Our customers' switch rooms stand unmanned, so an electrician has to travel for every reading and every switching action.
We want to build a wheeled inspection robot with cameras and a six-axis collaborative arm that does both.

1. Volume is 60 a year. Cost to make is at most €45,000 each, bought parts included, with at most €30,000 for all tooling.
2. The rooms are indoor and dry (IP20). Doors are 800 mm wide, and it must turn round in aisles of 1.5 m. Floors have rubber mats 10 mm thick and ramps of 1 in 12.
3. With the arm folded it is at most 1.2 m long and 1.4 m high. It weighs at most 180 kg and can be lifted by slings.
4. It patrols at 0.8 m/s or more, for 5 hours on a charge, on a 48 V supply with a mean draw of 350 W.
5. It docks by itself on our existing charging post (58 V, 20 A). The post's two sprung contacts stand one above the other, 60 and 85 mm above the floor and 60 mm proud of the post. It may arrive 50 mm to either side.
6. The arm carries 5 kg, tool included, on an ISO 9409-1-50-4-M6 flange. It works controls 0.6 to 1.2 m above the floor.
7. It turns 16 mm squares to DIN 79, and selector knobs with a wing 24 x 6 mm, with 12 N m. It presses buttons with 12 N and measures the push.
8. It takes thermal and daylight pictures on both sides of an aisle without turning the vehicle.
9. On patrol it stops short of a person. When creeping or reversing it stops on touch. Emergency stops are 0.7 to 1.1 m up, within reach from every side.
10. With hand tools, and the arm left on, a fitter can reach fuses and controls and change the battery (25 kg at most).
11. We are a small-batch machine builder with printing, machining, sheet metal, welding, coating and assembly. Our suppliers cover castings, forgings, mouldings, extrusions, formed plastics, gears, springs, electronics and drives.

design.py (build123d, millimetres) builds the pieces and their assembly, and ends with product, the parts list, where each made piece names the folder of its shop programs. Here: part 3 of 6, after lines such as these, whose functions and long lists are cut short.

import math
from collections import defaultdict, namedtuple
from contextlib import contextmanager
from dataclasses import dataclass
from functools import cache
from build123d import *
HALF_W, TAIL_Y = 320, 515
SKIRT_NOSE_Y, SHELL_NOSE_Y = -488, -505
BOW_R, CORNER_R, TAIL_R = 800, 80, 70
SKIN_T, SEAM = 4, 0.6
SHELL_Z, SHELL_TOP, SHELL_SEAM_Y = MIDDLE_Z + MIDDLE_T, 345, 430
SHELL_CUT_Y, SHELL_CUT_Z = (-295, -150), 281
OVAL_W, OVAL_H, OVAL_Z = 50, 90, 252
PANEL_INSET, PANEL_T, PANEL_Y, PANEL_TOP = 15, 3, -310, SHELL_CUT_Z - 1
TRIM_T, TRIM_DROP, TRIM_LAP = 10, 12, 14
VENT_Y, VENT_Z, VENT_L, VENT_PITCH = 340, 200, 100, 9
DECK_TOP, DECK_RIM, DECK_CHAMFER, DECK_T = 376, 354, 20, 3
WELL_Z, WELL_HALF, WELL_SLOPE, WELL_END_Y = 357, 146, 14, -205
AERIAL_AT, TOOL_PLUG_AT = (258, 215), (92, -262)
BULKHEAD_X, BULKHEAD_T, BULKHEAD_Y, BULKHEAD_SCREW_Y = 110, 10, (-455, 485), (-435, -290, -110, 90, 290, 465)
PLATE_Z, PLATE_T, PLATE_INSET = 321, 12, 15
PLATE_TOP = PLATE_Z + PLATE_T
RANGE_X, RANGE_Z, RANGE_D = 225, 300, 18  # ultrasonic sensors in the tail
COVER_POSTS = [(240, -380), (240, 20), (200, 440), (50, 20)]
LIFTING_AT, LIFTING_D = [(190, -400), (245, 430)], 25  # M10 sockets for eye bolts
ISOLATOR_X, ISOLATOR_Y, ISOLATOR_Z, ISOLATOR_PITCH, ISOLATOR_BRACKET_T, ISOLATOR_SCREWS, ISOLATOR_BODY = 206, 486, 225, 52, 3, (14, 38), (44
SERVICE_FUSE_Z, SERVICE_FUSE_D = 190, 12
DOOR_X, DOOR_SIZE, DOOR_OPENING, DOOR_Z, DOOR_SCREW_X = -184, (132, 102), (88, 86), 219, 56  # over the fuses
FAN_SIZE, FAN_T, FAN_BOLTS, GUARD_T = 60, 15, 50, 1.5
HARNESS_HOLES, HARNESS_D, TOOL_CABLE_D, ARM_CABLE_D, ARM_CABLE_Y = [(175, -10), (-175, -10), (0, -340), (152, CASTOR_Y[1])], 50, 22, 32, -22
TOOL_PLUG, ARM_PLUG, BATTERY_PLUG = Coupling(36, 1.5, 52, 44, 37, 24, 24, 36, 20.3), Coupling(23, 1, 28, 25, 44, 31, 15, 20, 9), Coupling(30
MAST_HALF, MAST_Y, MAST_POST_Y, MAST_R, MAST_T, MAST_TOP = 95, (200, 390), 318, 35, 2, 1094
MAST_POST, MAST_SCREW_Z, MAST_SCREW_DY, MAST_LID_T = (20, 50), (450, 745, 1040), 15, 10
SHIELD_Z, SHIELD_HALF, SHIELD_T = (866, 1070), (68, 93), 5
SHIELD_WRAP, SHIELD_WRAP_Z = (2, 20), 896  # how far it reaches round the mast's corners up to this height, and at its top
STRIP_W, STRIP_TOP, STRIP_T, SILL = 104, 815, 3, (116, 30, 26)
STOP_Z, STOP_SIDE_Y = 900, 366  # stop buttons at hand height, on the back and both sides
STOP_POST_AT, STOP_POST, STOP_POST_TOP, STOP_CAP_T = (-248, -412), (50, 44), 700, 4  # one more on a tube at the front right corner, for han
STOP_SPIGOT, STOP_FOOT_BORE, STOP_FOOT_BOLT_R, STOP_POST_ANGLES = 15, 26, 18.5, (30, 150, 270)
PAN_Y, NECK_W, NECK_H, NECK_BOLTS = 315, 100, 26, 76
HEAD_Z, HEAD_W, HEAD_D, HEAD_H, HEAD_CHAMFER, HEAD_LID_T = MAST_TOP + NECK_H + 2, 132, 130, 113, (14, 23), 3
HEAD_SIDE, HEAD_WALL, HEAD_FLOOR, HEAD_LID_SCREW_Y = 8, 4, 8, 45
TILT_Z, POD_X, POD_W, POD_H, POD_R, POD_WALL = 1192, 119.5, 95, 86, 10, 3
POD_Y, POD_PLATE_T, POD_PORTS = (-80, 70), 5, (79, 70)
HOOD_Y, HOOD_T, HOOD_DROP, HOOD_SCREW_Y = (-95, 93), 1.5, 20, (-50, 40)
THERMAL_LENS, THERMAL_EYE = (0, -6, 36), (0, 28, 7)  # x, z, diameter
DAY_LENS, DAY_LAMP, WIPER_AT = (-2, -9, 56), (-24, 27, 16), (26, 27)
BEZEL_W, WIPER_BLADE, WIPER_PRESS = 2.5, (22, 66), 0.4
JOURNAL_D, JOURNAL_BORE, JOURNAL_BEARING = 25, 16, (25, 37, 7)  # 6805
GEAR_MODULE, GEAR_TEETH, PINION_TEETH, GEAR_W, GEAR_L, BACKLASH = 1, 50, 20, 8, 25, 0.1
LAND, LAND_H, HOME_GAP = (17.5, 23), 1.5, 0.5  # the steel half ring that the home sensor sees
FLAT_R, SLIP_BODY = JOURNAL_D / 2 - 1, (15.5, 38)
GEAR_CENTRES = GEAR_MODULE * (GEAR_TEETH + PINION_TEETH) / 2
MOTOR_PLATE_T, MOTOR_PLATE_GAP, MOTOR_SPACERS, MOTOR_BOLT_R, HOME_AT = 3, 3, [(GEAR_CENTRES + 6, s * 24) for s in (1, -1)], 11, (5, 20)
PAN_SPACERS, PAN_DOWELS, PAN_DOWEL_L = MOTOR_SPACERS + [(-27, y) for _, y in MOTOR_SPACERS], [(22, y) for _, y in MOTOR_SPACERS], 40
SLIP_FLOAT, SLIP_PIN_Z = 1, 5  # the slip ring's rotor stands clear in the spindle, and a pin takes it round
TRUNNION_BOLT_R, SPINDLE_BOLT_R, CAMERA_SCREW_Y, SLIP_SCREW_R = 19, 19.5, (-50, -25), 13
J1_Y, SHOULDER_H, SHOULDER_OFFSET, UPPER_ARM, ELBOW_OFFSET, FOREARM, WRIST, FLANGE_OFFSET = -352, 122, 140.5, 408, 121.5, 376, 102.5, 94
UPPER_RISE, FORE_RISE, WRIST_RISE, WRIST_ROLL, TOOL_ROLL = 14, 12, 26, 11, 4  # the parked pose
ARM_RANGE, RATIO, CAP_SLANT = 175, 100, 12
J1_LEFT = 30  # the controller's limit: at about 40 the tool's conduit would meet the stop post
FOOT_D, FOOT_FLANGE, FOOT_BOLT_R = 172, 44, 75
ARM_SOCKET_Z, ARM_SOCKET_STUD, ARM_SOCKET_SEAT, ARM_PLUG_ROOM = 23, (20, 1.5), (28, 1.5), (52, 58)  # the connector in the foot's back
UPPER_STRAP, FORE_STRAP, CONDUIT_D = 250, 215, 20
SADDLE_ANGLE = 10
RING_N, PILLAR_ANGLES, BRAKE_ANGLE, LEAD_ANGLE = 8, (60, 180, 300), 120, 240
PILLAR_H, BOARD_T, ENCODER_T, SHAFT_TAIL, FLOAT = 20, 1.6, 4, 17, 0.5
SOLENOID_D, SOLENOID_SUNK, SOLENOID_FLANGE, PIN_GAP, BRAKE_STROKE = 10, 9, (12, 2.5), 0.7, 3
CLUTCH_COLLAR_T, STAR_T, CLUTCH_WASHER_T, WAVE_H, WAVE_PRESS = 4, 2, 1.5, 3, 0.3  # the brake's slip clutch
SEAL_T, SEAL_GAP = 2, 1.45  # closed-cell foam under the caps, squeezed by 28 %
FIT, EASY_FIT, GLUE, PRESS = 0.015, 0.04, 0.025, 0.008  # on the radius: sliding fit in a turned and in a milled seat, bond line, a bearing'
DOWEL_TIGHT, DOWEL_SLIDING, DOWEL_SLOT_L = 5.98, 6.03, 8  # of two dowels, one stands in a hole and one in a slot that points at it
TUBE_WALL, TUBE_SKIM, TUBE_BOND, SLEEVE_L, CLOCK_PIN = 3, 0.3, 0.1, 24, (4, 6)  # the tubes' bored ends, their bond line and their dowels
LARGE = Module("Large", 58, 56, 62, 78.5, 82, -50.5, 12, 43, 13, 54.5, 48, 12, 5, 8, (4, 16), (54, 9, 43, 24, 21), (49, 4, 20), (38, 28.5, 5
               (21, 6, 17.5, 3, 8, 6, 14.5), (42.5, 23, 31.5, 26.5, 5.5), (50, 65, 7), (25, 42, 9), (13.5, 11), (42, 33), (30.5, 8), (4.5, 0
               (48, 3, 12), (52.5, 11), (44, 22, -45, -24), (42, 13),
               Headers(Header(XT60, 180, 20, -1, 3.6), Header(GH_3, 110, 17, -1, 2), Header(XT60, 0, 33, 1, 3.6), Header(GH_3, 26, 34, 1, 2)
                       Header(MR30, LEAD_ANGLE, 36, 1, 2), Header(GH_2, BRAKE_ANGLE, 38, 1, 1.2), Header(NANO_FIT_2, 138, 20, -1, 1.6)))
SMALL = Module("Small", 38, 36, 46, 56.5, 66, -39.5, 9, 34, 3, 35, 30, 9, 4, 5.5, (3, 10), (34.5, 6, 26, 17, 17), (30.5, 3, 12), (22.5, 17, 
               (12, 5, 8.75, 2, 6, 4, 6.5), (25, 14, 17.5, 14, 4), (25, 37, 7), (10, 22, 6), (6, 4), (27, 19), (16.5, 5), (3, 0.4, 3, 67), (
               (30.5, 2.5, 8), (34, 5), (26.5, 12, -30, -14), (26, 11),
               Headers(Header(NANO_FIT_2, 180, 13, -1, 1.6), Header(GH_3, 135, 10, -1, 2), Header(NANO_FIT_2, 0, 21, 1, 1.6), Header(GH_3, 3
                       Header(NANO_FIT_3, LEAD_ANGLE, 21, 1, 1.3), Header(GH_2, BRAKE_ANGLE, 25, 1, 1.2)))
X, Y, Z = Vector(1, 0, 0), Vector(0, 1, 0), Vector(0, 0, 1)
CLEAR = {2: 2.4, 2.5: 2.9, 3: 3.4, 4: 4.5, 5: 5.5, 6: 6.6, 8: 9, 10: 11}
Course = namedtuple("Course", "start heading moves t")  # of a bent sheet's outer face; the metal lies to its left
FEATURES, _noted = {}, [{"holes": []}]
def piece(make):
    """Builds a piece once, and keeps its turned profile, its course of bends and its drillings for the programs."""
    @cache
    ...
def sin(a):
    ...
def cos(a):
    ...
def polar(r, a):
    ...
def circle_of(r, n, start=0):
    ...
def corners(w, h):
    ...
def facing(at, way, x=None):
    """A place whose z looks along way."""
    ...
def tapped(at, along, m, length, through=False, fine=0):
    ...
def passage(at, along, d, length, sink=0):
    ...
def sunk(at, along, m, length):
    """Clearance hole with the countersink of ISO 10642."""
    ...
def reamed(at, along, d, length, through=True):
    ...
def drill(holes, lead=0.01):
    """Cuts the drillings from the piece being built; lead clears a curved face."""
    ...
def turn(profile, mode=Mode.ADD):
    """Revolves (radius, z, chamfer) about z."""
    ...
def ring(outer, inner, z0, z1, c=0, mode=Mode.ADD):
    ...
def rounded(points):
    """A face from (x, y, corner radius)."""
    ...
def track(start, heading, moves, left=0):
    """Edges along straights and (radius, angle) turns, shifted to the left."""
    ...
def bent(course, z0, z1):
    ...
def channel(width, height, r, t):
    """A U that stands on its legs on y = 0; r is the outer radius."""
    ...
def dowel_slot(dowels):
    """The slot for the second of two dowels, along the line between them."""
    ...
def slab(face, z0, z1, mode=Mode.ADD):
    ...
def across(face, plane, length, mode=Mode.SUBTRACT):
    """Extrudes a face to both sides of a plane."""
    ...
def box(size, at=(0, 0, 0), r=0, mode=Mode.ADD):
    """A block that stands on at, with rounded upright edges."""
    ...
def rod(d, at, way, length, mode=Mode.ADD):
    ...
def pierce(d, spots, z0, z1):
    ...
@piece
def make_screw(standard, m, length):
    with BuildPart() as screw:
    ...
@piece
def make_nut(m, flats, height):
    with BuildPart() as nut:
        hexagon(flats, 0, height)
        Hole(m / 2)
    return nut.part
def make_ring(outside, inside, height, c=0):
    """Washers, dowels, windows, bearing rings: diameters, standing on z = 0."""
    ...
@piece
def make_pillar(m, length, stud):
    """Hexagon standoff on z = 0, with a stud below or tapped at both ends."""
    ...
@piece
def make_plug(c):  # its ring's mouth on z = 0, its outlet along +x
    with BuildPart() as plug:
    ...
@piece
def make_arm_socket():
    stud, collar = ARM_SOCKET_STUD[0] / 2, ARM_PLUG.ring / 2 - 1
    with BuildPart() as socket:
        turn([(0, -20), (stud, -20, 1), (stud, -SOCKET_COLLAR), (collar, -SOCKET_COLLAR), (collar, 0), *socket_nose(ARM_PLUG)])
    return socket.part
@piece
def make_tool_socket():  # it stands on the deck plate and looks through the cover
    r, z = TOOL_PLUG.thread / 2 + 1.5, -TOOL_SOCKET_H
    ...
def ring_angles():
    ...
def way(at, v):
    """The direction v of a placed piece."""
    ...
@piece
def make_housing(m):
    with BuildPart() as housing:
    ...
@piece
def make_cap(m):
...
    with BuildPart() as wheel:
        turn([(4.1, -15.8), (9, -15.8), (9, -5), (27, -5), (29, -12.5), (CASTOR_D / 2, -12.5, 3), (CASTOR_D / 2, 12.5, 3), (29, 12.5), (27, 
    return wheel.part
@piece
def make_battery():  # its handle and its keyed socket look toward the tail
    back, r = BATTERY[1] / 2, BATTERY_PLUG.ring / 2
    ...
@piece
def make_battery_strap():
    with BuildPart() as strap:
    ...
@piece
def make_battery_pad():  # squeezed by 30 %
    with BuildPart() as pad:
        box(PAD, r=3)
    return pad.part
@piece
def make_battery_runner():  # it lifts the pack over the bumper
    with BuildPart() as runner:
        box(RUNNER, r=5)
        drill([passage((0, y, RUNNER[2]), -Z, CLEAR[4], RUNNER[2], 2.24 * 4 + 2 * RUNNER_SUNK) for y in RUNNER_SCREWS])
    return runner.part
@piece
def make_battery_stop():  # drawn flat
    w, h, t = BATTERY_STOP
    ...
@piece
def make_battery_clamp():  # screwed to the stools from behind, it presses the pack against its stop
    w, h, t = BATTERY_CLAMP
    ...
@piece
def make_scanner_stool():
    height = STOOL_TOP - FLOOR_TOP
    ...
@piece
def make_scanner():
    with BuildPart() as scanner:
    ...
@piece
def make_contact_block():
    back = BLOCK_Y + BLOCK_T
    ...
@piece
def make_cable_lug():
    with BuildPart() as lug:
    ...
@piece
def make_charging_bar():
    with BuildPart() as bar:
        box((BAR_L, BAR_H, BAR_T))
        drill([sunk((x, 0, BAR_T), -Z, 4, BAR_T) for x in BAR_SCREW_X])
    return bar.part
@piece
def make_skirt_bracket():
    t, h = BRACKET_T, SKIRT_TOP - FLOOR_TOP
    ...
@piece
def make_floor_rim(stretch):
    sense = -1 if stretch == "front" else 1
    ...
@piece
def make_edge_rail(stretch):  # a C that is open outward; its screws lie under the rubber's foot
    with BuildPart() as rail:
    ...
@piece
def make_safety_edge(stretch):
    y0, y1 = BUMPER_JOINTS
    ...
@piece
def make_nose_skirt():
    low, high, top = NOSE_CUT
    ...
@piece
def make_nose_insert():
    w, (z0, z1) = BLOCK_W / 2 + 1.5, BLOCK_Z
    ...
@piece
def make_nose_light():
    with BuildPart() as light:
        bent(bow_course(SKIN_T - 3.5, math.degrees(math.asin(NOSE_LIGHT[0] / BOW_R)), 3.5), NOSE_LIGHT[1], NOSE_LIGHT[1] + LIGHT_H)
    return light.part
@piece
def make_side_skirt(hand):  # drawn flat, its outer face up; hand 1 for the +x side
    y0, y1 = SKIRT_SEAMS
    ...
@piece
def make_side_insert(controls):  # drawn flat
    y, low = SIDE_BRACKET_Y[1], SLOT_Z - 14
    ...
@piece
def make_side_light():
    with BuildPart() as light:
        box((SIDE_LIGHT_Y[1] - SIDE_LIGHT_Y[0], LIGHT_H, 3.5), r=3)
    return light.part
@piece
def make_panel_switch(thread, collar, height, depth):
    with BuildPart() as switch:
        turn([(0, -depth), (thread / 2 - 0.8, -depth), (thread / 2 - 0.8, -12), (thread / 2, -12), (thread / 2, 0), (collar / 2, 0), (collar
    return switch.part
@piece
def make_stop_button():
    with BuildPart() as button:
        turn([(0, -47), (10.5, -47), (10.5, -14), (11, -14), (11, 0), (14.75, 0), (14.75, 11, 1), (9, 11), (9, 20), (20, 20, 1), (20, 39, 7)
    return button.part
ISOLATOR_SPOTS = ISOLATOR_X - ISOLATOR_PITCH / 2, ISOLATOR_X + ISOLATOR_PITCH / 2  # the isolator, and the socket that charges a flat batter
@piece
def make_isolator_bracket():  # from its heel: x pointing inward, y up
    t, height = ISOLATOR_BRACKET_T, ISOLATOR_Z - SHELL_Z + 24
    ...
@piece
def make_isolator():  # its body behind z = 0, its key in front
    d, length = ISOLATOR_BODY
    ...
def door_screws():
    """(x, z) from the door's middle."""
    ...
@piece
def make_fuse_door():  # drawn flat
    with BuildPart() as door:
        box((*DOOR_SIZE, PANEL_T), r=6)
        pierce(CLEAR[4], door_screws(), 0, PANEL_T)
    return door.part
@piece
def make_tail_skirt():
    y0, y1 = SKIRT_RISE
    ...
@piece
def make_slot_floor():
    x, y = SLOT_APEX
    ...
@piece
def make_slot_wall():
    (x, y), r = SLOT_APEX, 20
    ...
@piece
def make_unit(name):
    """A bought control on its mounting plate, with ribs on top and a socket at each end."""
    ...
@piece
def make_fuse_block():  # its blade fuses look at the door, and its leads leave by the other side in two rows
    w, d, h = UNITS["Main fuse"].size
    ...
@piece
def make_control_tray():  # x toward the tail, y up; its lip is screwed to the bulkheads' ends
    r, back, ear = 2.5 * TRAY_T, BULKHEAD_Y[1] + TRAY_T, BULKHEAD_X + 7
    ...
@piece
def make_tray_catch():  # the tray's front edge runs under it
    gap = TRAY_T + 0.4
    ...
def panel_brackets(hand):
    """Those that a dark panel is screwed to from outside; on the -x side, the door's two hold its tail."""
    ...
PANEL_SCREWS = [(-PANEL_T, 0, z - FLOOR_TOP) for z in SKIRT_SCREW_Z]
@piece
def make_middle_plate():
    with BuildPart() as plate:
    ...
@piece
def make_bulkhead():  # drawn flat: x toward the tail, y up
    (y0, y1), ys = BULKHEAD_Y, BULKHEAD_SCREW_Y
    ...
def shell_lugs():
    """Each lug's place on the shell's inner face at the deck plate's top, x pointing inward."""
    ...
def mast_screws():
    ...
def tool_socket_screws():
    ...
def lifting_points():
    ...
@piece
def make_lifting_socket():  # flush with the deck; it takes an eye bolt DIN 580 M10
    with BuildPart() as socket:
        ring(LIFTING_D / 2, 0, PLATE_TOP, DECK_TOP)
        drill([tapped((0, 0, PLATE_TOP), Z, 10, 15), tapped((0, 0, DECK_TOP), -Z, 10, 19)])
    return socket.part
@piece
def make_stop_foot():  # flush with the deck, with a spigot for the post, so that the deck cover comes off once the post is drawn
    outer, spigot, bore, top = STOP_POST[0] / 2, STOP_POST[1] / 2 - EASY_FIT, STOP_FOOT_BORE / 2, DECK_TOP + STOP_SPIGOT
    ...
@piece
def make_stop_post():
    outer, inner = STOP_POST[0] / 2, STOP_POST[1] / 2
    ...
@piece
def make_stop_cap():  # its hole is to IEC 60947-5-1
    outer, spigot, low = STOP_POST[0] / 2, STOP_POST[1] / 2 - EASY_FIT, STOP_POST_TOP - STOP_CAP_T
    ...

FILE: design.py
@piece
def make_deck_plate():
    with BuildPart() as plate:
        slab(plan(SHELL_NOSE_Y, PLATE_INSET), PLATE_Z, PLATE_TOP)
        windows = [((140, 330), (s * 200, -175)) for s in (1, -1)] + [((140, 350), (s * 200, 225)) for s in (1, -1)] + [((160, 180), (0, -100)), ((160, 200), (0, 150)), ((100, 50), (0, MAST_POST_Y)), ((160, 80), (0, 430))]
        for size, at in windows:
            box((*size, PLATE_T), (*at, PLATE_Z), 18, Mode.SUBTRACT)
        pierce(60, [(0, J1_Y)], PLATE_Z, PLATE_TOP)
        pierce(TOOL_CABLE_D, [TOOL_PLUG_AT, STOP_POST_AT], PLATE_Z, PLATE_TOP)
        pierce(CLEAR[5], [(STOP_POST_AT[0] + x, STOP_POST_AT[1] + y) for x, y in circle_of(STOP_FOOT_BOLT_R, 4, 45)], PLATE_Z, PLATE_TOP)
        pierce(ARM_CABLE_D, [(0, ARM_CABLE_Y)], PLATE_Z, PLATE_TOP)
        pierce(CLEAR[8], mast_screws(), PLATE_Z, PLATE_TOP)
        pierce(CLEAR[10], lifting_points(), PLATE_Z, PLATE_TOP)
        drill([sunk((s * BULKHEAD_X, y, PLATE_TOP), -Z, 5, PLATE_T) for s in (1, -1) for y in BULKHEAD_SCREW_Y])
        drill([tapped((x, J1_Y + y, PLATE_TOP), -Z, 8, PLATE_T, True) for x, y in FOOT_BOLTS] + [reamed((x, J1_Y + y, PLATE_TOP), -Z, DOWEL_TIGHT, PLATE_T) for x, y in FOOT_DOWELS])
        spots = [(s * x, y) for s in (1, -1) for x, y in COVER_POSTS] + [tuple((at * Pos(24, 0)).position)[:2] for at in shell_lugs()] + tool_socket_screws()
        drill([tapped((x, y, PLATE_TOP), -Z, 4, PLATE_T, True) for x, y in spots])
    return plate.part


@piece
def make_dark_panel(hand):
    r = TAIL_R - PANEL_INSET
    moves = [TAIL_Y - TAIL_R - PANEL_Y, (r, 90), HALF_W - TAIL_R - SEAM / 2]
    x, y = HALF_W - PANEL_INSET, TAIL_Y - PANEL_INSET
    with BuildPart() as panel:
        bent(Course((x, PANEL_Y), 90, moves, PANEL_T) if hand > 0 else Course((-SEAM / 2, y), 180, moves[::-1], PANEL_T), SHELL_Z, PANEL_TOP)
        for k in range(-2, 3):
            across(Face(Wire(track((VENT_Y - VENT_L / 2, VENT_Z + k * VENT_PITCH - 2), 0, [VENT_L, (2, 180), VENT_L, (2, 180)]))), Plane.YZ.offset(hand * x), PANEL_T + 1)
        for dy, dz in corners(FAN_BOLTS, FAN_BOLTS):
            rod(CLEAR[3], (hand * x, VENT_Y + dy, VENT_Z + dz), -hand * X, PANEL_T, Mode.SUBTRACT)
        for at in panel_brackets(hand):  # with these screws out, it draws off rearward
            for p in PANEL_SCREWS:
                rod(CLEAR[4] + 0.5, (at * Pos(*p)).position, way(at, X), PANEL_T, Mode.SUBTRACT)
        if hand > 0:
            for d, at, z in [(42, ISOLATOR_SPOTS[0], ISOLATOR_Z), (34, ISOLATOR_SPOTS[1], ISOLATOR_Z), (24, ISOLATOR_X, SERVICE_FUSE_Z)]:
                rod(d, (at, y, z), -Y, PANEL_T, Mode.SUBTRACT)
        else:
            w, h = (size / 2 for size in DOOR_OPENING)
            across(rounded([(DOOR_X + a, DOOR_Z + b, 6) for a, b in [(-w, -h), (w, -h), (w, h), (-w, h)]]), Plane.XZ.offset(-y), PANEL_T + 1)
            for dx, dz in door_screws():
                rod(CLEAR[4], (DOOR_X + dx, y, DOOR_Z + dz), -Y, PANEL_T, Mode.SUBTRACT)
    return panel.part


@piece
def make_fan():
    with BuildPart() as fan:
        box((FAN_SIZE, FAN_SIZE, FAN_T), r=4)
        ring(28, 12, 0, FAN_T, mode=Mode.SUBTRACT)
        for a in range(0, 180, 45):
            slab(Rot(0, 0, a) * rounded([(-29, -2), (29, -2), (29, 2), (-29, 2)]), 3, 12)
        pierce(3.6, corners(FAN_BOLTS, FAN_BOLTS), 0, FAN_T)
    return fan.part


@piece
def make_fan_guard():
    with BuildPart() as guard:
        with BuildSketch():
            for r in range(29, 0, -7):
                Circle(r + 0.75)
                Circle(r - 0.75, mode=Mode.SUBTRACT)
            for a in (45, 135):
                Rectangle(FAN_BOLTS * math.sqrt(2), 3, rotation=a)
            with Locations(corners(FAN_BOLTS, FAN_BOLTS)):
                Circle(4)
                Circle(CLEAR[3] / 2, mode=Mode.SUBTRACT)
        extrude(amount=GUARD_T)
    return guard.part


@piece
def make_cable_sleeve(hole, length):  # rubber, 2.5 % over its hole
    r = round(0.5125 * hole, 1)
    with BuildPart() as sleeve:
        turn([(r - 2, -length), (r, -length, 0.6), (r, 0), (r + 1.3, 0), (r + 1.3, 1, 0.3), (r - 2, 1, 0.6)])
    return sleeve.part

def shell_cut(forward, top):
    """The outline (y, z) that the shell leaves open for a dark panel, with its slant so much further forward."""
    y0, y1 = (y - forward for y in SHELL_CUT_Y)
    k = (y1 - y0) / (SHELL_CUT_Z - SHELL_Z)
    return rounded([(y0 - 5 * k, SHELL_Z - 5), (TAIL_Y, SHELL_Z - 5), (TAIL_Y, top), (y1 + (top - SHELL_CUT_Z) * k, top, 50)])


@piece
def make_panel_trim():  # lines the shell's opening and guides the panel; drawn flat
    with BuildPart() as trim:
        slab(shell_cut(1.5 * TRIM_LAP, SHELL_CUT_Z + TRIM_LAP), 0, TRIM_T)
        slab(shell_cut(-2, SHELL_CUT_Z - TRIM_DROP), 0, TRIM_T, Mode.SUBTRACT)
        split(bisect_by=Plane((0, SHELL_Z + SEAM, 0), z_dir=Y))
        split(bisect_by=Plane((SHELL_SEAM_Y, 0, 0), z_dir=-X))
    return trim.part


@piece
def make_shell_lug():
    with BuildPart() as lug:
        across(rounded([(0, 4), (0, -22), (5, -22), (10, 0), (32, 0), (32, 4)]), Plane.XZ, 18, Mode.ADD)
        pierce(CLEAR[4], [(24, 0)], 0, 4)
    return lug.part


def oval(grow=0):
    r, straight = OVAL_W / 2 + grow, OVAL_H - OVAL_W
    return Face(Wire(track((r, OVAL_Z - straight / 2), 90, [straight, (r, 180), straight, (r, 180)])))


@piece
def make_upper_shell():
    with BuildPart() as shell:
        bent(nose_course(SHELL_NOSE_Y, SHELL_SEAM_Y), SHELL_Z, SHELL_TOP - SEAM)
        across(shell_cut(0, SHELL_CUT_Z), Plane.YZ, HALF_W + 1)
        across(oval(), Plane.XZ.offset(-SHELL_NOSE_Y), 10)
    return shell.part


@piece
def make_oval_plate():
    centre = (0, SHELL_NOSE_Y + BOW_R, 0)
    with BuildPart() as plate:
        across(oval(9), Plane.XZ.offset(-SHELL_NOSE_Y), SKIN_T + 3.5, Mode.ADD)
        rod(2 * (BOW_R - SKIN_T), centre, Z, SHELL_TOP, Mode.INTERSECT)
        extrude(Plane.XZ.offset(-SHELL_NOSE_Y - 2.8).location * oval(-0.3), 3, dir=Y)
    return plate.part


@piece
def make_tail_band():
    with BuildPart() as band:
        bent(tail_course(SHELL_SEAM_Y + SEAM), SHELL_CUT_Z, SHELL_TOP - SEAM)
        for s in (1, -1):
            rod(RANGE_D + 0.3, (s * RANGE_X, TAIL_Y, RANGE_Z), -Y, SKIN_T, Mode.SUBTRACT)
    return band.part


@cache
def deck_form(wall, bottom=SHELL_TOP):
    """The deck cover's outer form, or the tool's, a wall further in."""
    lean, mitre = math.tan(math.radians(3)), wall * math.tan(math.radians(22.5))
    rows = [(bottom, wall + (bottom - SHELL_TOP) * lean), (DECK_RIM - mitre, wall + (DECK_RIM - mitre - SHELL_TOP) * lean), (DECK_TOP - wall, DECK_CHAMFER + mitre)]
    k = WELL_SLOPE / (DECK_TOP - WELL_Z)
    grow = wall * (math.hypot(1, k) - k)
    wells = [(WELL_Z - wall, grow), (DECK_TOP + 2 - wall, grow + k * (DECK_TOP + 2 - WELL_Z))]
    with BuildPart() as form:
        loft([Pos(0, 0, z) * plan(SHELL_NOSE_Y, inset) for z, inset in rows], ruled=True)
        fillet(form.edges().filter_by(lambda e: abs((e @ 0).Z - (e @ 1).Z) < 0.01 and (e @ 0).Z > bottom + 1), 7 - wall)
        loft([Pos(0, 0, z) * rounded([(-WELL_HALF - g, -600), (WELL_HALF + g, -600), (WELL_HALF + g, WELL_END_Y + g, 30 + g), (-WELL_HALF - g, WELL_END_Y + g, 30 + g)]) for z, g in wells], ruled=True, mode=Mode.SUBTRACT)
    return form.part


MAST_CUT = (2 * MAST_HALF - 2, MAST_POST[1] + 14)


def deck_holes(hand):
    """(x, y, diameter) of a half's round holes."""
    return [(hand * x, y, CLEAR[4]) for x, y in COVER_POSTS] + [(hand * x, y, LIFTING_D + 1.5) for x, y in LIFTING_AT] + [(*AERIAL_AT, 12.5), (*TOOL_PLUG_AT, TOOL_PLUG.thread + 6)] * (hand > 0) + [(*STOP_POST_AT, STOP_POST[0] + 1.5)] * (hand < 0)


@piece
def make_deck_cover(hand):
    with BuildPart() as cover:
        add(deck_form(0))
        add(deck_form(DECK_T, SHELL_TOP - 5), mode=Mode.SUBTRACT)
        split(bisect_by=Plane((hand * SEAM / 2, 0, 0), z_dir=hand * X))
        pierce(FOOT_D + 3, [(0, J1_Y)], SHELL_TOP, DECK_TOP)
        box((ARM_PLUG_ROOM[0], 2 * ARM_PLUG_ROOM[1], DECK_TOP - SHELL_TOP), (0, J1_Y + FOOT_D / 2, SHELL_TOP), 5, Mode.SUBTRACT)  # fingers reach the arm's plug here
        box((*MAST_CUT, 10), (0, MAST_POST_Y, DECK_TOP - 10), 5, Mode.SUBTRACT)
        for x, y, d in deck_holes(hand):
            pierce(d, [(x, y)], SHELL_TOP, DECK_TOP)
    return cover.part


@piece
def make_aerial():
    with BuildPart() as aerial:
        turn([(0, -14), (6, -14), (6, 0), (9, 0), (9, 28), (8, 29), (10, 31), (10, 155, 2), (0, 155)])
    return aerial.part


# ================================================================ mast
MAST_LID_Z = MAST_TOP - MAST_LID_T


@piece
def make_mast_post():  # on the +x side
    with BuildPart() as post:
        box((*MAST_POST, MAST_LID_Z - PLATE_TOP), (0, 0, PLATE_TOP))
        drill([tapped((0, s * MAST_SCREW_DY, PLATE_TOP), Z, 8, 20) for s in (1, -1)] + [tapped((0, s * MAST_SCREW_DY, MAST_LID_Z), -Z, 5, 14) for s in (1, -1)])
        drill([tapped((MAST_POST[0] / 2, s * MAST_SCREW_DY, z), -X, 4, 10) for s in (1, -1) for z in MAST_SCREW_Z])
    return post.part


def mast_course(out=0, t=MAST_T):
    side, corner = MAST_Y[1] - MAST_Y[0] - MAST_R, (MAST_R + out, 90)
    return Course((-MAST_HALF - out, MAST_Y[1]), -90, [side, corner, 2 * (MAST_HALF - MAST_R), corner, side], t)


def mast_back_course():  # a channel that lies inside the front cover
    y = MAST_POST_Y - MAST_POST[1] / 2
    return channel(2 * (MAST_HALF - MAST_T), MAST_Y[1] - y, 2 * MAST_T, MAST_T)._replace(start=(MAST_HALF - MAST_T, y))


def stop_buttons():
    return [facing((0, MAST_Y[1], STOP_Z), Y, X), facing((MAST_T - MAST_HALF, STOP_SIDE_Y, STOP_Z), -X, Z), facing((MAST_HALF - MAST_T, STOP_SIDE_Y, STOP_Z), X, Z)]


@piece
def make_mast_cover(front):
    with BuildPart() as cover:
        bent(mast_course() if front else mast_back_course(), DECK_TOP + 0.5, MAST_TOP if front else MAST_LID_Z - 0.5)
        for y, z in [(MAST_POST_Y + s * MAST_SCREW_DY, z) for s in (1, -1) for z in MAST_SCREW_Z]:
            rod(CLEAR[4] + 0.5 * (not front), (-MAST_HALF, y, z), X, 2 * MAST_HALF, Mode.SUBTRACT)
        if front:  # slides past the sides' stop buttons
            y0, y1, z0, z1 = STOP_SIDE_Y - 16, MAST_Y[1] + 1, STOP_Z - 20, STOP_Z + 16
            across(rounded([(y0, z0, 15), (y1, z0), (y1, z1), (y0, z1, 15)]), Plane.YZ, MAST_HALF + 1)
        else:
            for at in stop_buttons():  # IEC 60947-5-1
                rod(22.3, at.position, way(at, -Z), MAST_T, Mode.SUBTRACT)
    return cover.part


PAN_DRIVE = Plane((0, PAN_Y, MAST_TOP), Y, -Z).location  # on the lower bearing's face: z along the gear, x toward the motor


@piece
def make_mast_lid():
    w, (y0, y1) = MAST_HALF - MAST_T - 0.3, MAST_Y
    gap = MAST_HALF - w
    with BuildPart() as lid:
        slab(rounded([(-w, y0 + gap, MAST_R - gap), (w, y0 + gap, MAST_R - gap), (w, y1, 2), (-w, y1, 2)]), MAST_LID_Z, MAST_TOP)
        pierce(36, [(0, PAN_Y)], MAST_LID_Z, MAST_TOP)
        drill([passage((x, PAN_Y + y, MAST_TOP), -Z, CLEAR[5], MAST_LID_T) for x, y in corners(NECK_BOLTS, NECK_BOLTS)])
        drill([sunk((x, y, MAST_TOP), -Z, 5, MAST_LID_T) for x, y in mast_screws()] + [sunk((PAN_DRIVE * Pos(*p)).position, -Z, 3, MAST_LID_T) for p in PAN_SPACERS])
        drill([passage((PAN_DRIVE * Pos(*p)).position, -Z, 6.2, MAST_LID_T) for p in PAN_DOWELS])
    return lid.part


@piece
def make_mast_shield():
    (z0, z1), (low, high) = SHIELD_Z, SHIELD_HALF
    with BuildPart() as shield:
        bent(mast_course(SHIELD_T, SHIELD_T), z0 - 1, z1 + 1)
        with BuildSketch(Plane.XZ.offset(-MAST_Y[0])) as outline:
            with BuildLine():
                for s in (1, -1):
                    ThreePointArc((s * low, z0), (s * (high - 7), (z0 + z1) / 2), (s * high, z1))
                Line((-low, z0), (low, z0))
                Line((-high, z1), (high, z1))
            make_face()
            fillet(outline.vertices().group_by(Axis.Y)[0], 34)
        extrude(amount=MAST_R, both=True, mode=Mode.INTERSECT)
        near, far = (MAST_Y[0] + reach for reach in SHIELD_WRAP)
        across(rounded([(near, z0), (near, SHIELD_WRAP_Z), (far, z1), (MAST_Y[1], z1), (MAST_Y[1], z0)]), Plane.YZ, MAST_HALF)  # its flanks end in a land
    return shield.part


@piece
def make_mast_strip():  # drawn flat
    w, z0 = STRIP_W / 2, DECK_TOP + 0.5 + SILL[2]
    with BuildPart() as part:
        slab(rounded([(-w, z0), (w, z0), (w, STRIP_TOP, 45), (-w, STRIP_TOP, 45)]), 0, STRIP_T)
    return part.part


@piece
def make_mast_sill():
    w, d, h = SILL
    with BuildPart() as sill:
        slab(rounded([(-w / 2, 0), (-w / 2, -d, 10), (w / 2, -d, 10), (w / 2, 0)]), 0, h)
        slab(rounded([(3 - w / 2, -3), (3 - w / 2, 3 - d, 7), (w / 2 - 3, 3 - d, 7), (w / 2 - 3, -3)]), 0, h - 3, Mode.SUBTRACT)
    return sill.part


# ================================================================ pan-tilt head
@piece
def make_neck():
    r, width = JOURNAL_BEARING[1] / 2, JOURNAL_BEARING[2]
    tight, sliding = r - PRESS, r + FIT  # the lower bearing is pressed in; the upper one comes on the spindle, and slides in
    with BuildPart() as neck:
        box((NECK_W, NECK_W, NECK_H), r=14)
        turn([(0, 0), (tight + 0.4, 0), (tight, 0.4), (tight, width), (r - 2, width), (r - 2, NECK_H - width), (sliding, NECK_H - width), (sliding, NECK_H - 0.4), (sliding + 0.4, NECK_H), (0, NECK_H)], Mode.SUBTRACT)
        drill([tapped((x, y, 0), Z, 5, 12) for x, y in corners(NECK_BOLTS, NECK_BOLTS)])
        drill([reamed((x, y, 0), Z, DOWEL_TIGHT, PAN_DOWEL_L - MOTOR_FACE_Z, False) for y, x in PAN_DOWELS])  # cut with the lower seat: they centre the motor plate on it
    return neck.part


SHOULDER_R = JOURNAL_D / 2 + 1.75
SPINDLE_END = MAST_TOP - GEAR_L
SPINDLE_FLAT, TRUNNION_FLAT = (SPINDLE_END, MAST_TOP - 8), (10, 52)


def cut_flat(z0, z1):
    """On a journal's +x side; the set screws bear on it, and so clock what they hold."""
    box((JOURNAL_D, JOURNAL_D, z1 - z0), (FLAT_R + JOURNAL_D / 2, 0, z0), mode=Mode.SUBTRACT)


@piece
def make_pan_spindle():
    floor, r = HEAD_Z + HEAD_FLOOR, JOURNAL_D / 2
    with BuildPart() as spindle:
        turn([(JOURNAL_BORE / 2, SPINDLE_END, 0.5), (r, SPINDLE_END, 0.5), (r, MAST_TOP + NECK_H), (SHOULDER_R - FIT, MAST_TOP + NECK_H), (SHOULDER_R - FIT, floor), (24, floor), (24, floor + 4, 0.4), (JOURNAL_BORE / 2, floor + 4, 1)])
        cut_flat(*SPINDLE_FLAT)
        drill([passage((x, y, floor + 4), -Z, CLEAR[3], 4) for x, y in circle_of(SPINDLE_BOLT_R, 4, 45)])
        drill([reamed((FLAT_R, 0, SPINDLE_END + SLIP_PIN_Z), -X, CLOCK_PIN[0] - 0.02, 4)])
    return spindle.part


def gear_outline(teeth):
    """Involute teeth, 20 degrees, the first on +x."""
    pitch = GEAR_MODULE * teeth / 2
    base, tip, root = pitch * cos(20), pitch + GEAR_MODULE, pitch - 1.25 * GEAR_MODULE

    def half(r):
        rolled = lambda a: math.tan(a) - a
        return math.degrees((math.pi * GEAR_MODULE / 2 - BACKLASH) / (2 * pitch) + rolled(math.radians(20)) - rolled(math.acos(min(base / r, 1))))
    start = max(base, root + 0.3 * GEAR_MODULE)
    foot = half(start) + math.degrees(0.2 * GEAR_MODULE / root)
    edges = []
    for a in (360 * k / teeth for k in range(teeth)):
        for s in (1, -1):
            flank = [polar(r, a + s * half(r)) for r in (start, (start + tip) / 2, tip)]
            edges += [Edge.make_three_point_arc(*flank), Edge.make_line(polar(root, a + s * foot), flank[0])]
        edges += [Edge.make_line(polar(tip, a - half(tip)), polar(tip, a + half(tip))), Edge.make_line(polar(root, a + foot), polar(root, a + 360 / teeth - foot))]
    return Face(Wire(edges))


def cut_teeth(teeth, z0, z1):
    slab(Face(Wire.make_circle(teeth * GEAR_MODULE), [gear_outline(teeth).outer_wire()]), z0, z1, Mode.SUBTRACT)


GEAR_SCREW_Z = GEAR_L - GEAR_W - 3.5
HOME_ANGLE = math.degrees(math.atan2(HOME_AT[1], HOME_AT[0]))


@piece
def make_head_gear():  # its nose bears on a bearing's inner ring at z = 0
    tip, bore, top = GEAR_MODULE * (GEAR_TEETH / 2 + 1), JOURNAL_D / 2 + FIT, GEAR_L + LAND_H
    with BuildPart() as gear:
        turn([(bore, 0, 0.3), (SHOULDER_R, 0), (SHOULDER_R, 3), (17, 3, 0.4), (17, GEAR_L - GEAR_W), (tip, GEAR_L - GEAR_W), (tip, GEAR_L), (LAND[1], GEAR_L), (LAND[1], top), (bore, top)])
        cut_teeth(GEAR_TEETH, GEAR_L - GEAR_W, GEAR_L)
        ring(LAND[0], 0, GEAR_L, top, mode=Mode.SUBTRACT)
        slab(Rot(0, 0, HOME_ANGLE) * rounded([(-tip, -tip), (tip, -tip), (tip, 0), (-tip, 0)]), GEAR_L, top, Mode.SUBTRACT)  # the land's edge is home; its half turn tells the way there
        drill([tapped((0, 17, GEAR_SCREW_Z), -Y, 4, 5, True)])
    return gear.part


PINION_HUB = 4.5


@piece
def make_head_pinion():
    tip = GEAR_MODULE * (PINION_TEETH / 2 + 1)
    with BuildPart() as pinion:
        turn([(3 + FIT, -PINION_HUB), (7, -PINION_HUB, 0.3), (7, 0), (tip, 0), (tip, GEAR_W + 1), (3 + FIT, GEAR_W + 1, 0.3)])
        cut_teeth(PINION_TEETH, 0, GEAR_W + 1)
        drill([tapped((7, 0, -PINION_HUB / 2), -X, 2.5, 4.5, True)])
    return pinion.part


MOTOR_PLATE_Z = GEAR_L + MOTOR_PLATE_GAP
MOTOR_FACE_Z = MOTOR_PLATE_Z + MOTOR_PLATE_T


@piece
def make_motor_plate(pan):
    far = GEAR_CENTRES + 17
    with BuildPart() as plate:
        near = PAN_SPACERS[-1][0] - 7 if pan else -2
        slab(rounded([(near, -31, 4), (far, -31, 6), (far, 31, 6), (near, 31, 4)]), 0, MOTOR_PLATE_T)
        pierce(JOURNAL_BORE + 1 if pan else 33, [(0, 0)], 0, MOTOR_PLATE_T)
        pierce(CLEAR[3], PAN_SPACERS if pan else MOTOR_SPACERS, 0, MOTOR_PLATE_T)
        drill([reamed((GEAR_CENTRES, 0, 0), Z, 14 + 2 * FIT, MOTOR_PLATE_T)])  # the motor's pilot
        drill([sunk((GEAR_CENTRES, s * MOTOR_BOLT_R, 0), Z, 3, MOTOR_PLATE_T) for s in (1, -1)] + [tapped((*HOME_AT, 0), Z, 4, MOTOR_PLATE_T, True, fine=0.5)])
        if pan:
            drill([tapped((0, s * SLIP_SCREW_R, 0), Z, 3, MOTOR_PLATE_T, True) for s in (1, -1)] + [reamed((*PAN_DOWELS[0], 0), Z, DOWEL_SLIDING, MOTOR_PLATE_T)])
            slab(dowel_slot(PAN_DOWELS), 0, MOTOR_PLATE_T, Mode.SUBTRACT)
    return plate.part


@piece
def make_head_motor():  # its body along +z
    with BuildPart() as case:
        turn([(3.05, -2), (7, -2), (7, 0), (14, 0, 0.4), (14, 66), (13, 66), (13, 78, 1), (0, 78), (0, 8.2), (4.7, 8.2), (4.7, 4.8), (3.05, 4.8)])
        pierce(3, [(0, s * MOTOR_BOLT_R) for s in (1, -1)], 0, 6)
    return case.part


@piece
def make_head_motor_shaft():
    end = GEAR_L - GEAR_W - PINION_HUB - MOTOR_FACE_Z
    with BuildPart() as shaft:
        turn([(0, end), (3, end, 0.3), (3, 5), (4.5, 5), (4.5, 8), (0, 8)])
        box((2, 6, 14), (3.5, 0, end), mode=Mode.SUBTRACT)
    return shaft.part


@piece
def make_slip_ring():
    with BuildPart() as case:
        box((20, 32, 2), r=4)
        turn([(3.1, -3), ((JOURNAL_BORE + 0.8) / 2, -3), ((JOURNAL_BORE + 0.8) / 2, 0), (SLIP_BODY[0] / 2, 0), (SLIP_BODY[0] / 2, SLIP_BODY[1]), (0, SLIP_BODY[1]), (0, 12.2), (4.7, 12.2), (4.7, 7.8), (3.1, 7.8)])
        pierce(6.2, [(0, 0)], 0, 2)
        pierce(CLEAR[3], [(0, s * SLIP_SCREW_R) for s in (1, -1)], 0, 2)
    return case.part


@piece
def make_slip_ring_rotor():  # the spindle's pin lies loose in its groove, so that only torque reaches the capsule's bearings
    r, floor = JOURNAL_BORE / 2 - SLIP_FLOAT, FLAT_R - CLOCK_PIN[1] - SLIP_FLOAT
    with BuildPart() as rotor:
        turn([(0, -16), (r, -16, 0.5), (r, -7), (3, -7), (3, 8), (4.5, 8), (4.5, 12), (0, 12)])
        box((CLOCK_PIN[0] + 0.4, r, 9), (0, floor + r / 2, -16), mode=Mode.SUBTRACT)
    return rotor.part


def make_home_sensor():
    return make_ring(4, 0, 22, 0.3)


TILT_H = TILT_Z - HEAD_Z
TILT_DRIVE = Plane((HEAD_W / 2 - JOURNAL_BEARING[2], 0, TILT_H), Y, -X).location  # in the head


def head_lid_screws():
    return corners(HEAD_W - HEAD_SIDE, 2 * HEAD_LID_SCREW_Y)


def head_form(side, wall, floor, top):
    """The head's outside, or its hollow, so far in."""
    run, rise = HEAD_CHAMFER
    rows = [(floor, run * (1 - floor / rise) + 1.17 * wall), (rise + 0.3 * wall, wall), (top, wall)]
    faces = [Pos(0, 0, z) * rounded([(x, y, 3 if wall else 4) for x, y in (corners(HEAD_W - 2 * (side + inset - wall), HEAD_D - 2 * inset)[k] for k in (0, 2, 3, 1))]) for z, inset in rows]
    return Solid.make_loft([f.outer_wire() for f in faces], ruled=True)


@piece
def make_head_body():
    _, seat, width = JOURNAL_BEARING
    with BuildPart() as head:
        add(head_form(0, 0, 0, HEAD_H))
        add(head_form(HEAD_SIDE, HEAD_WALL, HEAD_FLOOR, HEAD_H + 1), mode=Mode.SUBTRACT)
        for s in (1, -1):  # sliding seats with a lead-in, for the bearings that come on the trunnions
            mouth = Plane((s * HEAD_W / 2, 0, TILT_H), z_dir=-s * X)
            rod(seat + 2 * FIT, mouth.origin, mouth.z_dir, width, Mode.SUBTRACT)
            add(Solid.make_cone(seat / 2 + FIT + 0.4, seat / 2 + FIT, 0.4, mouth), mode=Mode.SUBTRACT)
        rod(seat - 4, (-HEAD_W / 2, 0, TILT_H), X, HEAD_W, Mode.SUBTRACT)
        pierce(2 * SHOULDER_R, [(0, 0)], 0, HEAD_FLOOR)
        drill([tapped((x, y, 0), Z, 3, HEAD_FLOOR, True) for x, y in circle_of(SPINDLE_BOLT_R, 4, 45)] + [tapped((x, y, HEAD_H), -Z, 3, 9) for x, y in head_lid_screws()])
        drill([sunk((TILT_DRIVE * Pos(*p, -width)).position, -X, 3, HEAD_SIDE) for p in MOTOR_SPACERS])
    return head.part


@piece
def make_head_lid():
    with BuildPart() as lid:
        box((HEAD_W, HEAD_D, HEAD_LID_T), r=4)
        drill([sunk((x, y, HEAD_LID_T), -Z, 3, HEAD_LID_T) for x, y in head_lid_screws()])
    return lid.part


POD_SIDE = POD_X - POD_W / 2
SLEEVE_END = HEAD_W / 2 - JOURNAL_BEARING[2]
SLEEVE_R, SLEEVE_HOLE, SLEEVE_SCREWS = 17, 14, (-30, 20)


@piece
def make_trunnion():  # z from the head's middle
    r = JOURNAL_D / 2
    with BuildPart() as trunnion:
        turn([(JOURNAL_BORE / 2, TRUNNION_FLAT[0], 0.5), (r, TRUNNION_FLAT[0], 0.5), (r, HEAD_W / 2), (SHOULDER_R, HEAD_W / 2), (SHOULDER_R, POD_SIDE - 4), (24, POD_SIDE - 4, 0.3), (24, POD_SIDE, 0.3), (JOURNAL_BORE / 2, POD_SIDE, 0.5)])
        cut_flat(*TRUNNION_FLAT)
        drill([sunk((x, y, POD_SIDE - 4), Z, 3, 4) for x, y in circle_of(TRUNNION_BOLT_R, 4, 45)])
    return trunnion.part


@piece
def make_tilt_sleeve():  # joins the two trunnions
    bore, end = JOURNAL_D / 2 + FIT, SLEEVE_END - GEAR_L
    with BuildPart() as sleeve:
        turn([(bore, -SLEEVE_END + 1.2, 0.3), (SLEEVE_R, -SLEEVE_END + 1.2, 2.5), (SLEEVE_R, end - 8.5, 0.3), (16, end - 8.5), (16, end, 0.4), (bore, end, 0.3)])
        drill([tapped((0, SLEEVE_R, z), -Y, 4, 5, True) for z in SLEEVE_SCREWS] + [passage((0, -SLEEVE_R, 0), Y, SLEEVE_HOLE, 7)], lead=2)
    return sleeve.part


def pod_outline(inset=0):
    w, h = POD_W / 2 - inset, POD_H / 2 - inset
    return rounded([(x, y, POD_R - inset) for x, y in [(-w, -h), (w, -h), (w, h), (-w, h)]])


@cache
def pod_section():
    """The extrusion, with a boss for a screw in each corner."""
    with BuildSketch() as room:
        add(pod_outline(POD_WALL))
        with Locations([(x * 1.05, y * 1.05) for x, y in corners(*POD_PORTS)]):
            Circle(7, mode=Mode.SUBTRACT)
    return Face(pod_outline().outer_wire(), [room.face().outer_wire()])


@piece
def make_pod():  # its length along z, which looks ahead; y is up
    h = POD_H / 2
    with BuildPart() as pod:
        slab(pod_section(), -POD_Y[1], -POD_Y[0])
        drill([tapped((x, y, -end), Z * math.copysign(1, end), 3, 9) for x, y in corners(*POD_PORTS) for end in POD_Y])
        drill([tapped((0, h, -y), -Y, 3, POD_WALL, True) for y in HOOD_SCREW_Y] + [passage((0, -h, -y), Y, CLEAR[3], POD_WALL) for y in CAMERA_SCREW_Y])
    return pod.part

@piece
def make_handed_pod(hand):
    """hand 1 for the +x side; the trunnion is screwed to the wall toward the head."""
    x = -hand * POD_W / 2
    with BuildPart() as pod:
        add(make_pod())
        _noted[-1]["holes"] += FEATURES[id(make_pod())]["holes"]
        drill([tapped((x, a, b), hand * X, 3, POD_WALL, True) for a, b in circle_of(TRUNNION_BOLT_R, 4, 45)] + [passage((x, 0, 0), hand * X, JOURNAL_BORE, POD_WALL)])
    return pod.part


@piece
def make_pod_plate(openings):
    with BuildPart() as plate:
        slab(pod_outline(), 0, POD_PLATE_T)
        for x, y, d in openings:
            pierce(d + 0.2, [(x, y)], 0, POD_PLATE_T)
        drill([sunk((x, y, POD_PLATE_T), -Z, 3, POD_PLATE_T) for x, y in corners(*POD_PORTS)])
    return plate.part


THERMAL_OPENINGS, DAY_OPENINGS = (THERMAL_LENS, THERMAL_EYE), (DAY_LENS, DAY_LAMP, (*WIPER_AT, 10))


@piece
def make_hood():
    with BuildPart() as hood:
        bent(channel(POD_W + 3 + 2 * HOOD_T, HOOD_DROP, POD_R, HOOD_T), -HOOD_Y[1], -HOOD_Y[0])
        for y in HOOD_SCREW_Y:
            rod(CLEAR[3], (0, HOOD_DROP, -y), -Y, HOOD_T, Mode.SUBTRACT)
    return hood.part


@piece
def make_camera(lens, length):  # in its pod
    (x, y, d), floor, front = lens, POD_WALL - POD_H / 2, -POD_Y[0]
    with BuildPart() as camera:
        box((50, 58, length), (0, floor + 29, front - 22 - length), 3)
        rod(min(d, 46), (x, y, front - 22), Z, 21.5)
        for at in CAMERA_SCREW_Y:
            rod(3, (0, floor, -at), Y, 7, Mode.SUBTRACT)
    return camera.part


@piece
def make_window(d, crown):
    with BuildPart() as window:
        turn([(0, 0), (d / 2, 0), (d / 2, POD_PLATE_T + 0.8), (d / 2 - 2, POD_PLATE_T + 0.8), (d / 2 - 2.5, POD_PLATE_T + crown), (0, POD_PLATE_T + crown)])
    return window.part


def make_daylight_window():  # glass, bezel and front plate lie flush, so that the blade runs from one to the other
    return make_ring(DAY_LENS[2] - 2 * BEZEL_W, 0, POD_PLATE_T)


def make_window_bezel():
    return make_ring(DAY_LENS[2], DAY_LENS[2] - 2 * BEZEL_W, POD_PLATE_T)


@piece
def make_wiper_blade():  # its lip is drawn straight, and lies over on the glass
    t, (near, far) = POD_PLATE_T, WIPER_BLADE
    half = [(1.25, t + 4), (1.25, t + 2), (0.5, t + 2), (0.5, t - WIPER_PRESS)]
    with BuildPart() as blade:
        across(Pos(3, 0) * rounded(half + [(-x, z) for x, z in half[::-1]]), Plane.XZ.offset((near + far) / 2), (far - near) / 2, Mode.ADD)
    return blade.part


@piece
def make_wiper_drive():
    t = POD_PLATE_T
    with BuildPart() as case:
        turn([(0, -20), (5, -20), (5, t), (8, t), (8, t + 2, 0.5), (2.05, t + 2), (2.05, -3.8), (3.2, -3.8), (3.2, -6.2), (0, -6.2)])
    return case.part


@piece
def make_wiper_arm():
    t = POD_PLATE_T
    with BuildPart() as arm:
        turn([(0, -6), (3, -6), (3, -4), (2, -4), (2, t + 3), (5, t + 3), (5, t + 8, 1), (0, t + 8)])
        box((6, 56, 2.5), (3, -26, t + 4), 2)
        box((12, 6, 2.5), (5, -51, t + 4), 2)
    return arm.part


# ================================================================ where each copy stands, and in what order it goes on
PLACES, BODIES, THREADS = defaultdict(list), defaultdict(list, base=[]), {}
JOINS, JOINTS, COUPLES, DRIVES, STOPS, SPRINGS, ROLLERS, ORDER = [], [], [], [], [], [], [], []
_bench = [ORDER]
HERE = Location()


def listed(v):
    return [round(c, 4) for c in v]


def copy_of(name, at, body="base"):
    PLACES[name].append(at)
    BODIES[body].append(f"{name}-{len(PLACES[name])}")
    return BODIES[body][-1]


def step(copies, side=None, travel=0, **how):
    _bench[-1].append({"put": copies, **({"from": listed(side), "travel": travel} if side is not None else {}), **how})
    return copies[0] if len(copies) == 1 else copies


def fit(name, at, side=None, travel=0, body="base", join=None, **how):
    """Puts on one copy, or several from the same side."""
    copies = [copy_of(name, a, body) for a in (at if isinstance(at, list) else [at])]
    JOINS.extend([c, *join] for c in copies if join)
    return step(copies, side, travel, **how)


@contextmanager
def group(name, side=None, travel=0, **how):
    """What is built aside first, and then goes on as one."""
    _bench.append([])
    yield
    steps = _bench.pop()
    _bench[-1].append({"group": name, "steps": steps})
    step(["@" + name], side, travel, **how)


SCREW_NAMES = {"ISO4762": "Cap screw", "ISO7380": "Button screw", "ISO10642": "Sunk screw", "ISO4026": "Set screw"}


def screws(standard, m, length, at, seats, side=Z, body="base", travel=0):
    """Screws whose heads bear on the seats of a placed piece and look along side. Those in tapped metal are set with medium threadlocker."""
    name = f"{SCREW_NAMES[standard]} M{m}x{length}"
    THREADS[name] = f"{standard} M{m}x{length}"
    return fit(name, [at * facing(p, side) for p in seats], way(at, side), travel or length + 2, body)


def level(spots, z):
    return [(x, y, z) for x, y in spots]


def hinge(name, on, moves, at, axis=Z, **more):
    JOINTS.append({"name": name, "type": "hinge", "on": on, "moves": moves, "at": listed(at.position), "axis": listed(way(at, axis)), **more})


def bearing(name, at, side, travel, inner, outer):
    return step([copy_of(name + " inner ring", at, inner), copy_of(name + " outer ring", at, outer)], side, travel)


def couple_ring(m, socket, body):
    """The ring of screws at a socket, and the band over it."""
    for a in ring_angles():
        screws("ISO10642", *m.ring_screw, socket, [(*polar(m.branch_r - 0.3, a), m.band / 2)], (*polar(1, a), 0), body)
    fit(m.name + " band", socket, body=body, in_place="opened")  # a closed ring: it waits, stretched, on the neighbouring housing and is slid over the screws


# ---------------------------------------------------------------- the arm's frames
UPPER_WAY, FORE_WAY, WRIST_WAY = Vector(0, *polar(1, UPPER_RISE)), Vector(0, *polar(1, 180 - FORE_RISE)), Vector(0, *polar(1, WRIST_RISE))
FLANGE_WAY = X.cross(WRIST_WAY) * cos(WRIST_ROLL) + X * sin(WRIST_ROLL)
FOOT_AT = Pos(0, J1_Y, PLATE_TOP)
J1 = facing(FOOT_AT.position + Z * SHOULDER_H, -Z, X)
J2 = facing(J1.position + X * SHOULDER_OFFSET, -X, UPPER_WAY)
J3 = facing(J2.position + UPPER_WAY * UPPER_ARM, -X, -UPPER_WAY)
ELBOW_AT = facing(J3.position - X * LARGE.seam, -X, FORE_WAY)
J4 = facing(J3.position - X * ELBOW_OFFSET + FORE_WAY * FOREARM, X, -FORE_WAY)
J5 = facing(J4.position + X * WRIST, WRIST_WAY, -X)
J6 = facing(J5.position + WRIST_WAY * WRIST, FLANGE_WAY, -WRIST_WAY)
TOOL = facing(J6.position + FLANGE_WAY * FLANGE_OFFSET, FLANGE_WAY, WRIST_WAY.cross(FLANGE_WAY)) * Rot(0, 0, TOOL_ROLL)
FLANGE_AT = TOOL * Pos(0, 0, -FLANGE_H)
Axis6 = namedtuple("Axis6", "name m at socket link out parent sense parked")
AXES = [  # link: what carries the housing; out: what carries the output; parked: angle from the stretched, upright arm
    Axis6("J1", LARGE, J1, FOOT_AT * FOOT_SOCKET, "shoulder", "base", "base", Z, 0),
    Axis6("J2", LARGE, J2, J1 * LARGE.branch, "upper arm", "shoulder", "shoulder", X, UPPER_RISE - 90),
    Axis6("J3", LARGE, J3, ELBOW_AT, "upper arm", "forearm", "upper arm", X, 180 - FORE_RISE - UPPER_RISE),
    Axis6("J4", SMALL, J4, J5 * SMALL.branch, "forearm", "wrist 1", "forearm", X, WRIST_RISE + FORE_RISE - 180),
    Axis6("J5", SMALL, J5, J6 * SMALL.branch, "wrist 1", "wrist 2", "wrist 1", WRIST_WAY, WRIST_ROLL),
    Axis6("J6", SMALL, J6, FLANGE_AT, "wrist 2", "tool", "wrist 2", FLANGE_WAY, TOOL_ROLL)]
# Rated is the gears' figure for their full life at 2000 rpm. They may hold 140 and 14 N m for good, and the motors give more than that.
# The controller ramps J1 with 40 N m at most: the braked wheels resist 75 N m before the base slews.
RATINGS = {LARGE: (87, 200, 150), SMALL: (10, 34, 180)}  # N m rated and peak, degrees a second


def build_module(axis):
    m, at, link, out, rotor = axis.m, axis.at, axis.link, axis.out, axis.name + " rotor"
    n, front, turned = m.name + " ", way(at, Z), axis.socket * Pos(0, 0, -m.seam)
    housing = fit(n + "housing", at, body=link)
    stator, *_ = step([copy_of(n + "stator", at, link), *(copy_of(n + "winding", at * Pos(0, 0, z), link) for z in (m.stack_top, m.stack_end - m.motor[4]))], front, 110)
    JOINS.append([stator, housing, "glue"])
    with group(axis.name + " gear", front, 130):
        _, output, generator = step([copy_of(n + "gear case", at, link), copy_of(n + "gear output", turned, out), copy_of(n + "wave generator", at, rotor)])
        with group(axis.name + " shaft", -front, 12):
            shaft = fit(n + "rotor shaft", at, body=rotor)
            magnets = fit(n + "rotor", at * Pos(0, 0, m.stack_end), -front, 70, rotor, (shaft, "glue"))
        _, _, radius, thread, length, count, _ = m.input
        screws("ISO4762", thread, length, at, level(circle_of(radius, count, 180 / count), m.input_z - thread - 1), -Z, rotor)
    screws("ISO4762", *m.gear_bolts[1:], at, level(circle_of(m.gear_bolts[0], RING_N, 22.5), m.seat + m.gear[1]), Z, link)
    inner, outer = bearing(n + "rotor bearing", at * Pos(0, 0, m.web), -front, 40, rotor, link)
    JOINS.extend([[inner, shaft, "press"], [outer, housing, "glue"]])  # the outer ring slides to its own place and is set with retaining compound
    fit(n + "seam ring", at, front, 10, link, (housing, "press"))
    with group(axis.name + " hub", front, 135):
        hub = fit(n + "hub", turned, body=out)
        tube = fit(n + "cable tube", turned, front, 125, out, (hub, "glue"))
    screws("ISO4762", *m.output[2:], turned, level(circle_of(m.output[1], RING_N), m.out_z + m.hub_floor), Z, out)
    inner, outer = bearing(n + "tube bearing", at * Pos(0, 0, m.tube_bearing_z), -front, 35, out, rotor)
    JOINS.extend([[inner, tube, "press"], [outer, shaft, "glue"]])
    brake = at * Pos(*polar(m.pin_r, BRAKE_ANGLE), m.web) * Rot(180, 0, 0)
    coil, pin = step([copy_of("Brake solenoid", brake, link), copy_of("Brake pin", brake, axis.name + " brake pin")], -front, 35)
    JOINS.append([coil, housing, "glue"])
    fit(n + "clutch collar", at * Pos(0, 0, m.web - CLUTCH_COLLAR_T), -front, 25, rotor, (shaft, "glue"))
    star = fit(n + "brake star", at * Pos(0, 0, m.star_z), -front, 25, axis.name + " star")
    washer = fit(n + "clutch washer", at * Pos(0, 0, m.washer_z), -front, 25, rotor)
    fit(n + "wave spring", at * Pos(0, 0, m.washer_z - WAVE_H), -front, 25, rotor)
    fit(n + "circlip", at * Pos(0, 0, m.circlip_z), -front, 25, rotor, (shaft, "snap"))
    fit(n + "motor encoder ring", at * Pos(0, 0, m.shaft_end), -front, 25, rotor, (shaft, "glue"))
    fit(n + "output encoder ring", at, -front, 25, out, (tube, "glue"))
    pillars = lambda z: [at * Pos(*polar(m.pillar[0], a), z) * Rot(180, 0, 30 - a) for a in PILLAR_ANGLES]
    fit(n + "board pillar", pillars(m.web), -front, 35, link)
    with group(axis.name + " board", -front, 25):
        board = fit(n + "drive board", at * Pos(0, 0, m.board_z) * Rot(180, 0, 0), body=link)
        fit(n + "encoder reader", at, front, 6, link, (board, "solder"))
    fit(n + "cap pillar", pillars(m.board_z - BOARD_T), -front, 15, link)
    with group(axis.name + " cap", -front, 50):
        cap = fit(n + "cap", at, body=link)
        fit(n + "cap seal", at * m.rim_plane * Pos(0, 0, -SEAL_GAP), way(at * m.rim_plane, Z), 5, link, (cap, "glue"))
    screws("ISO4762", m.pillar[1], 8, at, level([polar(m.pillar[0], a) for a in PILLAR_ANGLES], m.boss_z - 3), -Z, link)
    hinge(axis.name, axis.parent, link if axis.parent == out else out, facing(at.position, axis.sense), range=[-ARM_RANGE - axis.parked, (J1_LEFT if axis.name == "J1" else ARM_RANGE) - axis.parked])  # the arm's own range, but for J1's left; the controller keeps it off base, mast, stop post and itself
    hinge(rotor, link, rotor, facing(at.position, axis.sense))
    hinge(axis.name + " clutch", rotor, axis.name + " star", facing(at.position, axis.sense), holds_by=[star, washer])
    JOINTS.append({"name": axis.name + " brake", "type": "slide", "on": link, "moves": axis.name + " brake pin", "at": listed(brake.position), "axis": listed(-front), "range": [0, BRAKE_STROKE], "holds_by": [coil, pin]})
    STOPS.extend({"joint": axis.name + " brake", "at": end, "between": [pin, coil]} for end in (0, BRAKE_STROKE))
    COUPLES.append({"follows": rotor, "drive": axis.name, "ratio": RATIO if axis.parent == out else -RATIO, "between": [generator, output], "unit": True})
    DRIVES.append({"joint": axis.name, "by": [stator, magnets], **dict(zip(("rated", "peak", "speed"), RATINGS[m])), "brake": True})


def build_tube(m, first, second, body, strap):
    """A tube with its strap and a collar at each end, between two sockets whose x lie alike."""
    along, at = way(second, Z), second * Pos(0, 0, -m.collar - tube_length(m))
    with group(body + " tube", -way(first, Z), 20):
        tube = fit(m.name + " arm tube", at, body=body)
        fit(body.capitalize() + " strap", strap, along, 130, body, (tube, "clamp"))
        for socket in (first, second):
            fit(m.name + " collar", socket, way(socket, Z), 30, body, (tube, "glue"))
        fit("Clocking pin", [at * facing((m.tube - 0.1, 0, z), -X) for z in clock_pins(m)], way(at, X), 10, body, (tube, "press"))
    couple_ring(m, first, body)


UPPER_STRAP_AT = facing(J2.position + UPPER_WAY * UPPER_STRAP, UPPER_WAY, -X) * Rot(0, 0, SADDLE_ANGLE)
FORE_STRAP_AT = facing(ELBOW_AT.position - X * ELBOW_Z + FORE_WAY * FORE_STRAP, FORE_WAY, FORE_WAY.cross(X))


def build_arm():
    build_module(AXES[0])
    for axis in AXES[1:]:
        m = axis.m
        if axis.name == "J3":
            build_tube(m, J2 * m.branch, J3 * m.branch, axis.link, UPPER_STRAP_AT)
        if axis.name == "J4":
            fit("Elbow", ELBOW_AT, -X, 20, axis.link)
            couple_ring(LARGE, ELBOW_AT, axis.link)
            build_tube(m, ELBOW_AT * ELBOW_BRANCH, J4 * m.branch * Rot(0, 0, 180), axis.link, FORE_STRAP_AT)
        if axis.name == "J6":
            fit("Wrist strap", J5 * Pos(0, 0, SMALL.front - 6.5), WRIST_WAY, 20, "wrist 1", ("Small housing-2", "clamp"))
        by_hub = axis.parent == axis.out
        socket = axis.socket if by_hub else axis.at * m.branch
        with group(axis.name + " module", way(socket, -Z if by_hub else Z), 20):
            build_module(axis)
        couple_ring(m, socket, axis.parent if by_hub else axis.link)
    fit("Tool flange", FLANGE_AT, FLANGE_WAY, 15, "tool")
    couple_ring(SMALL, FLANGE_AT, "tool")
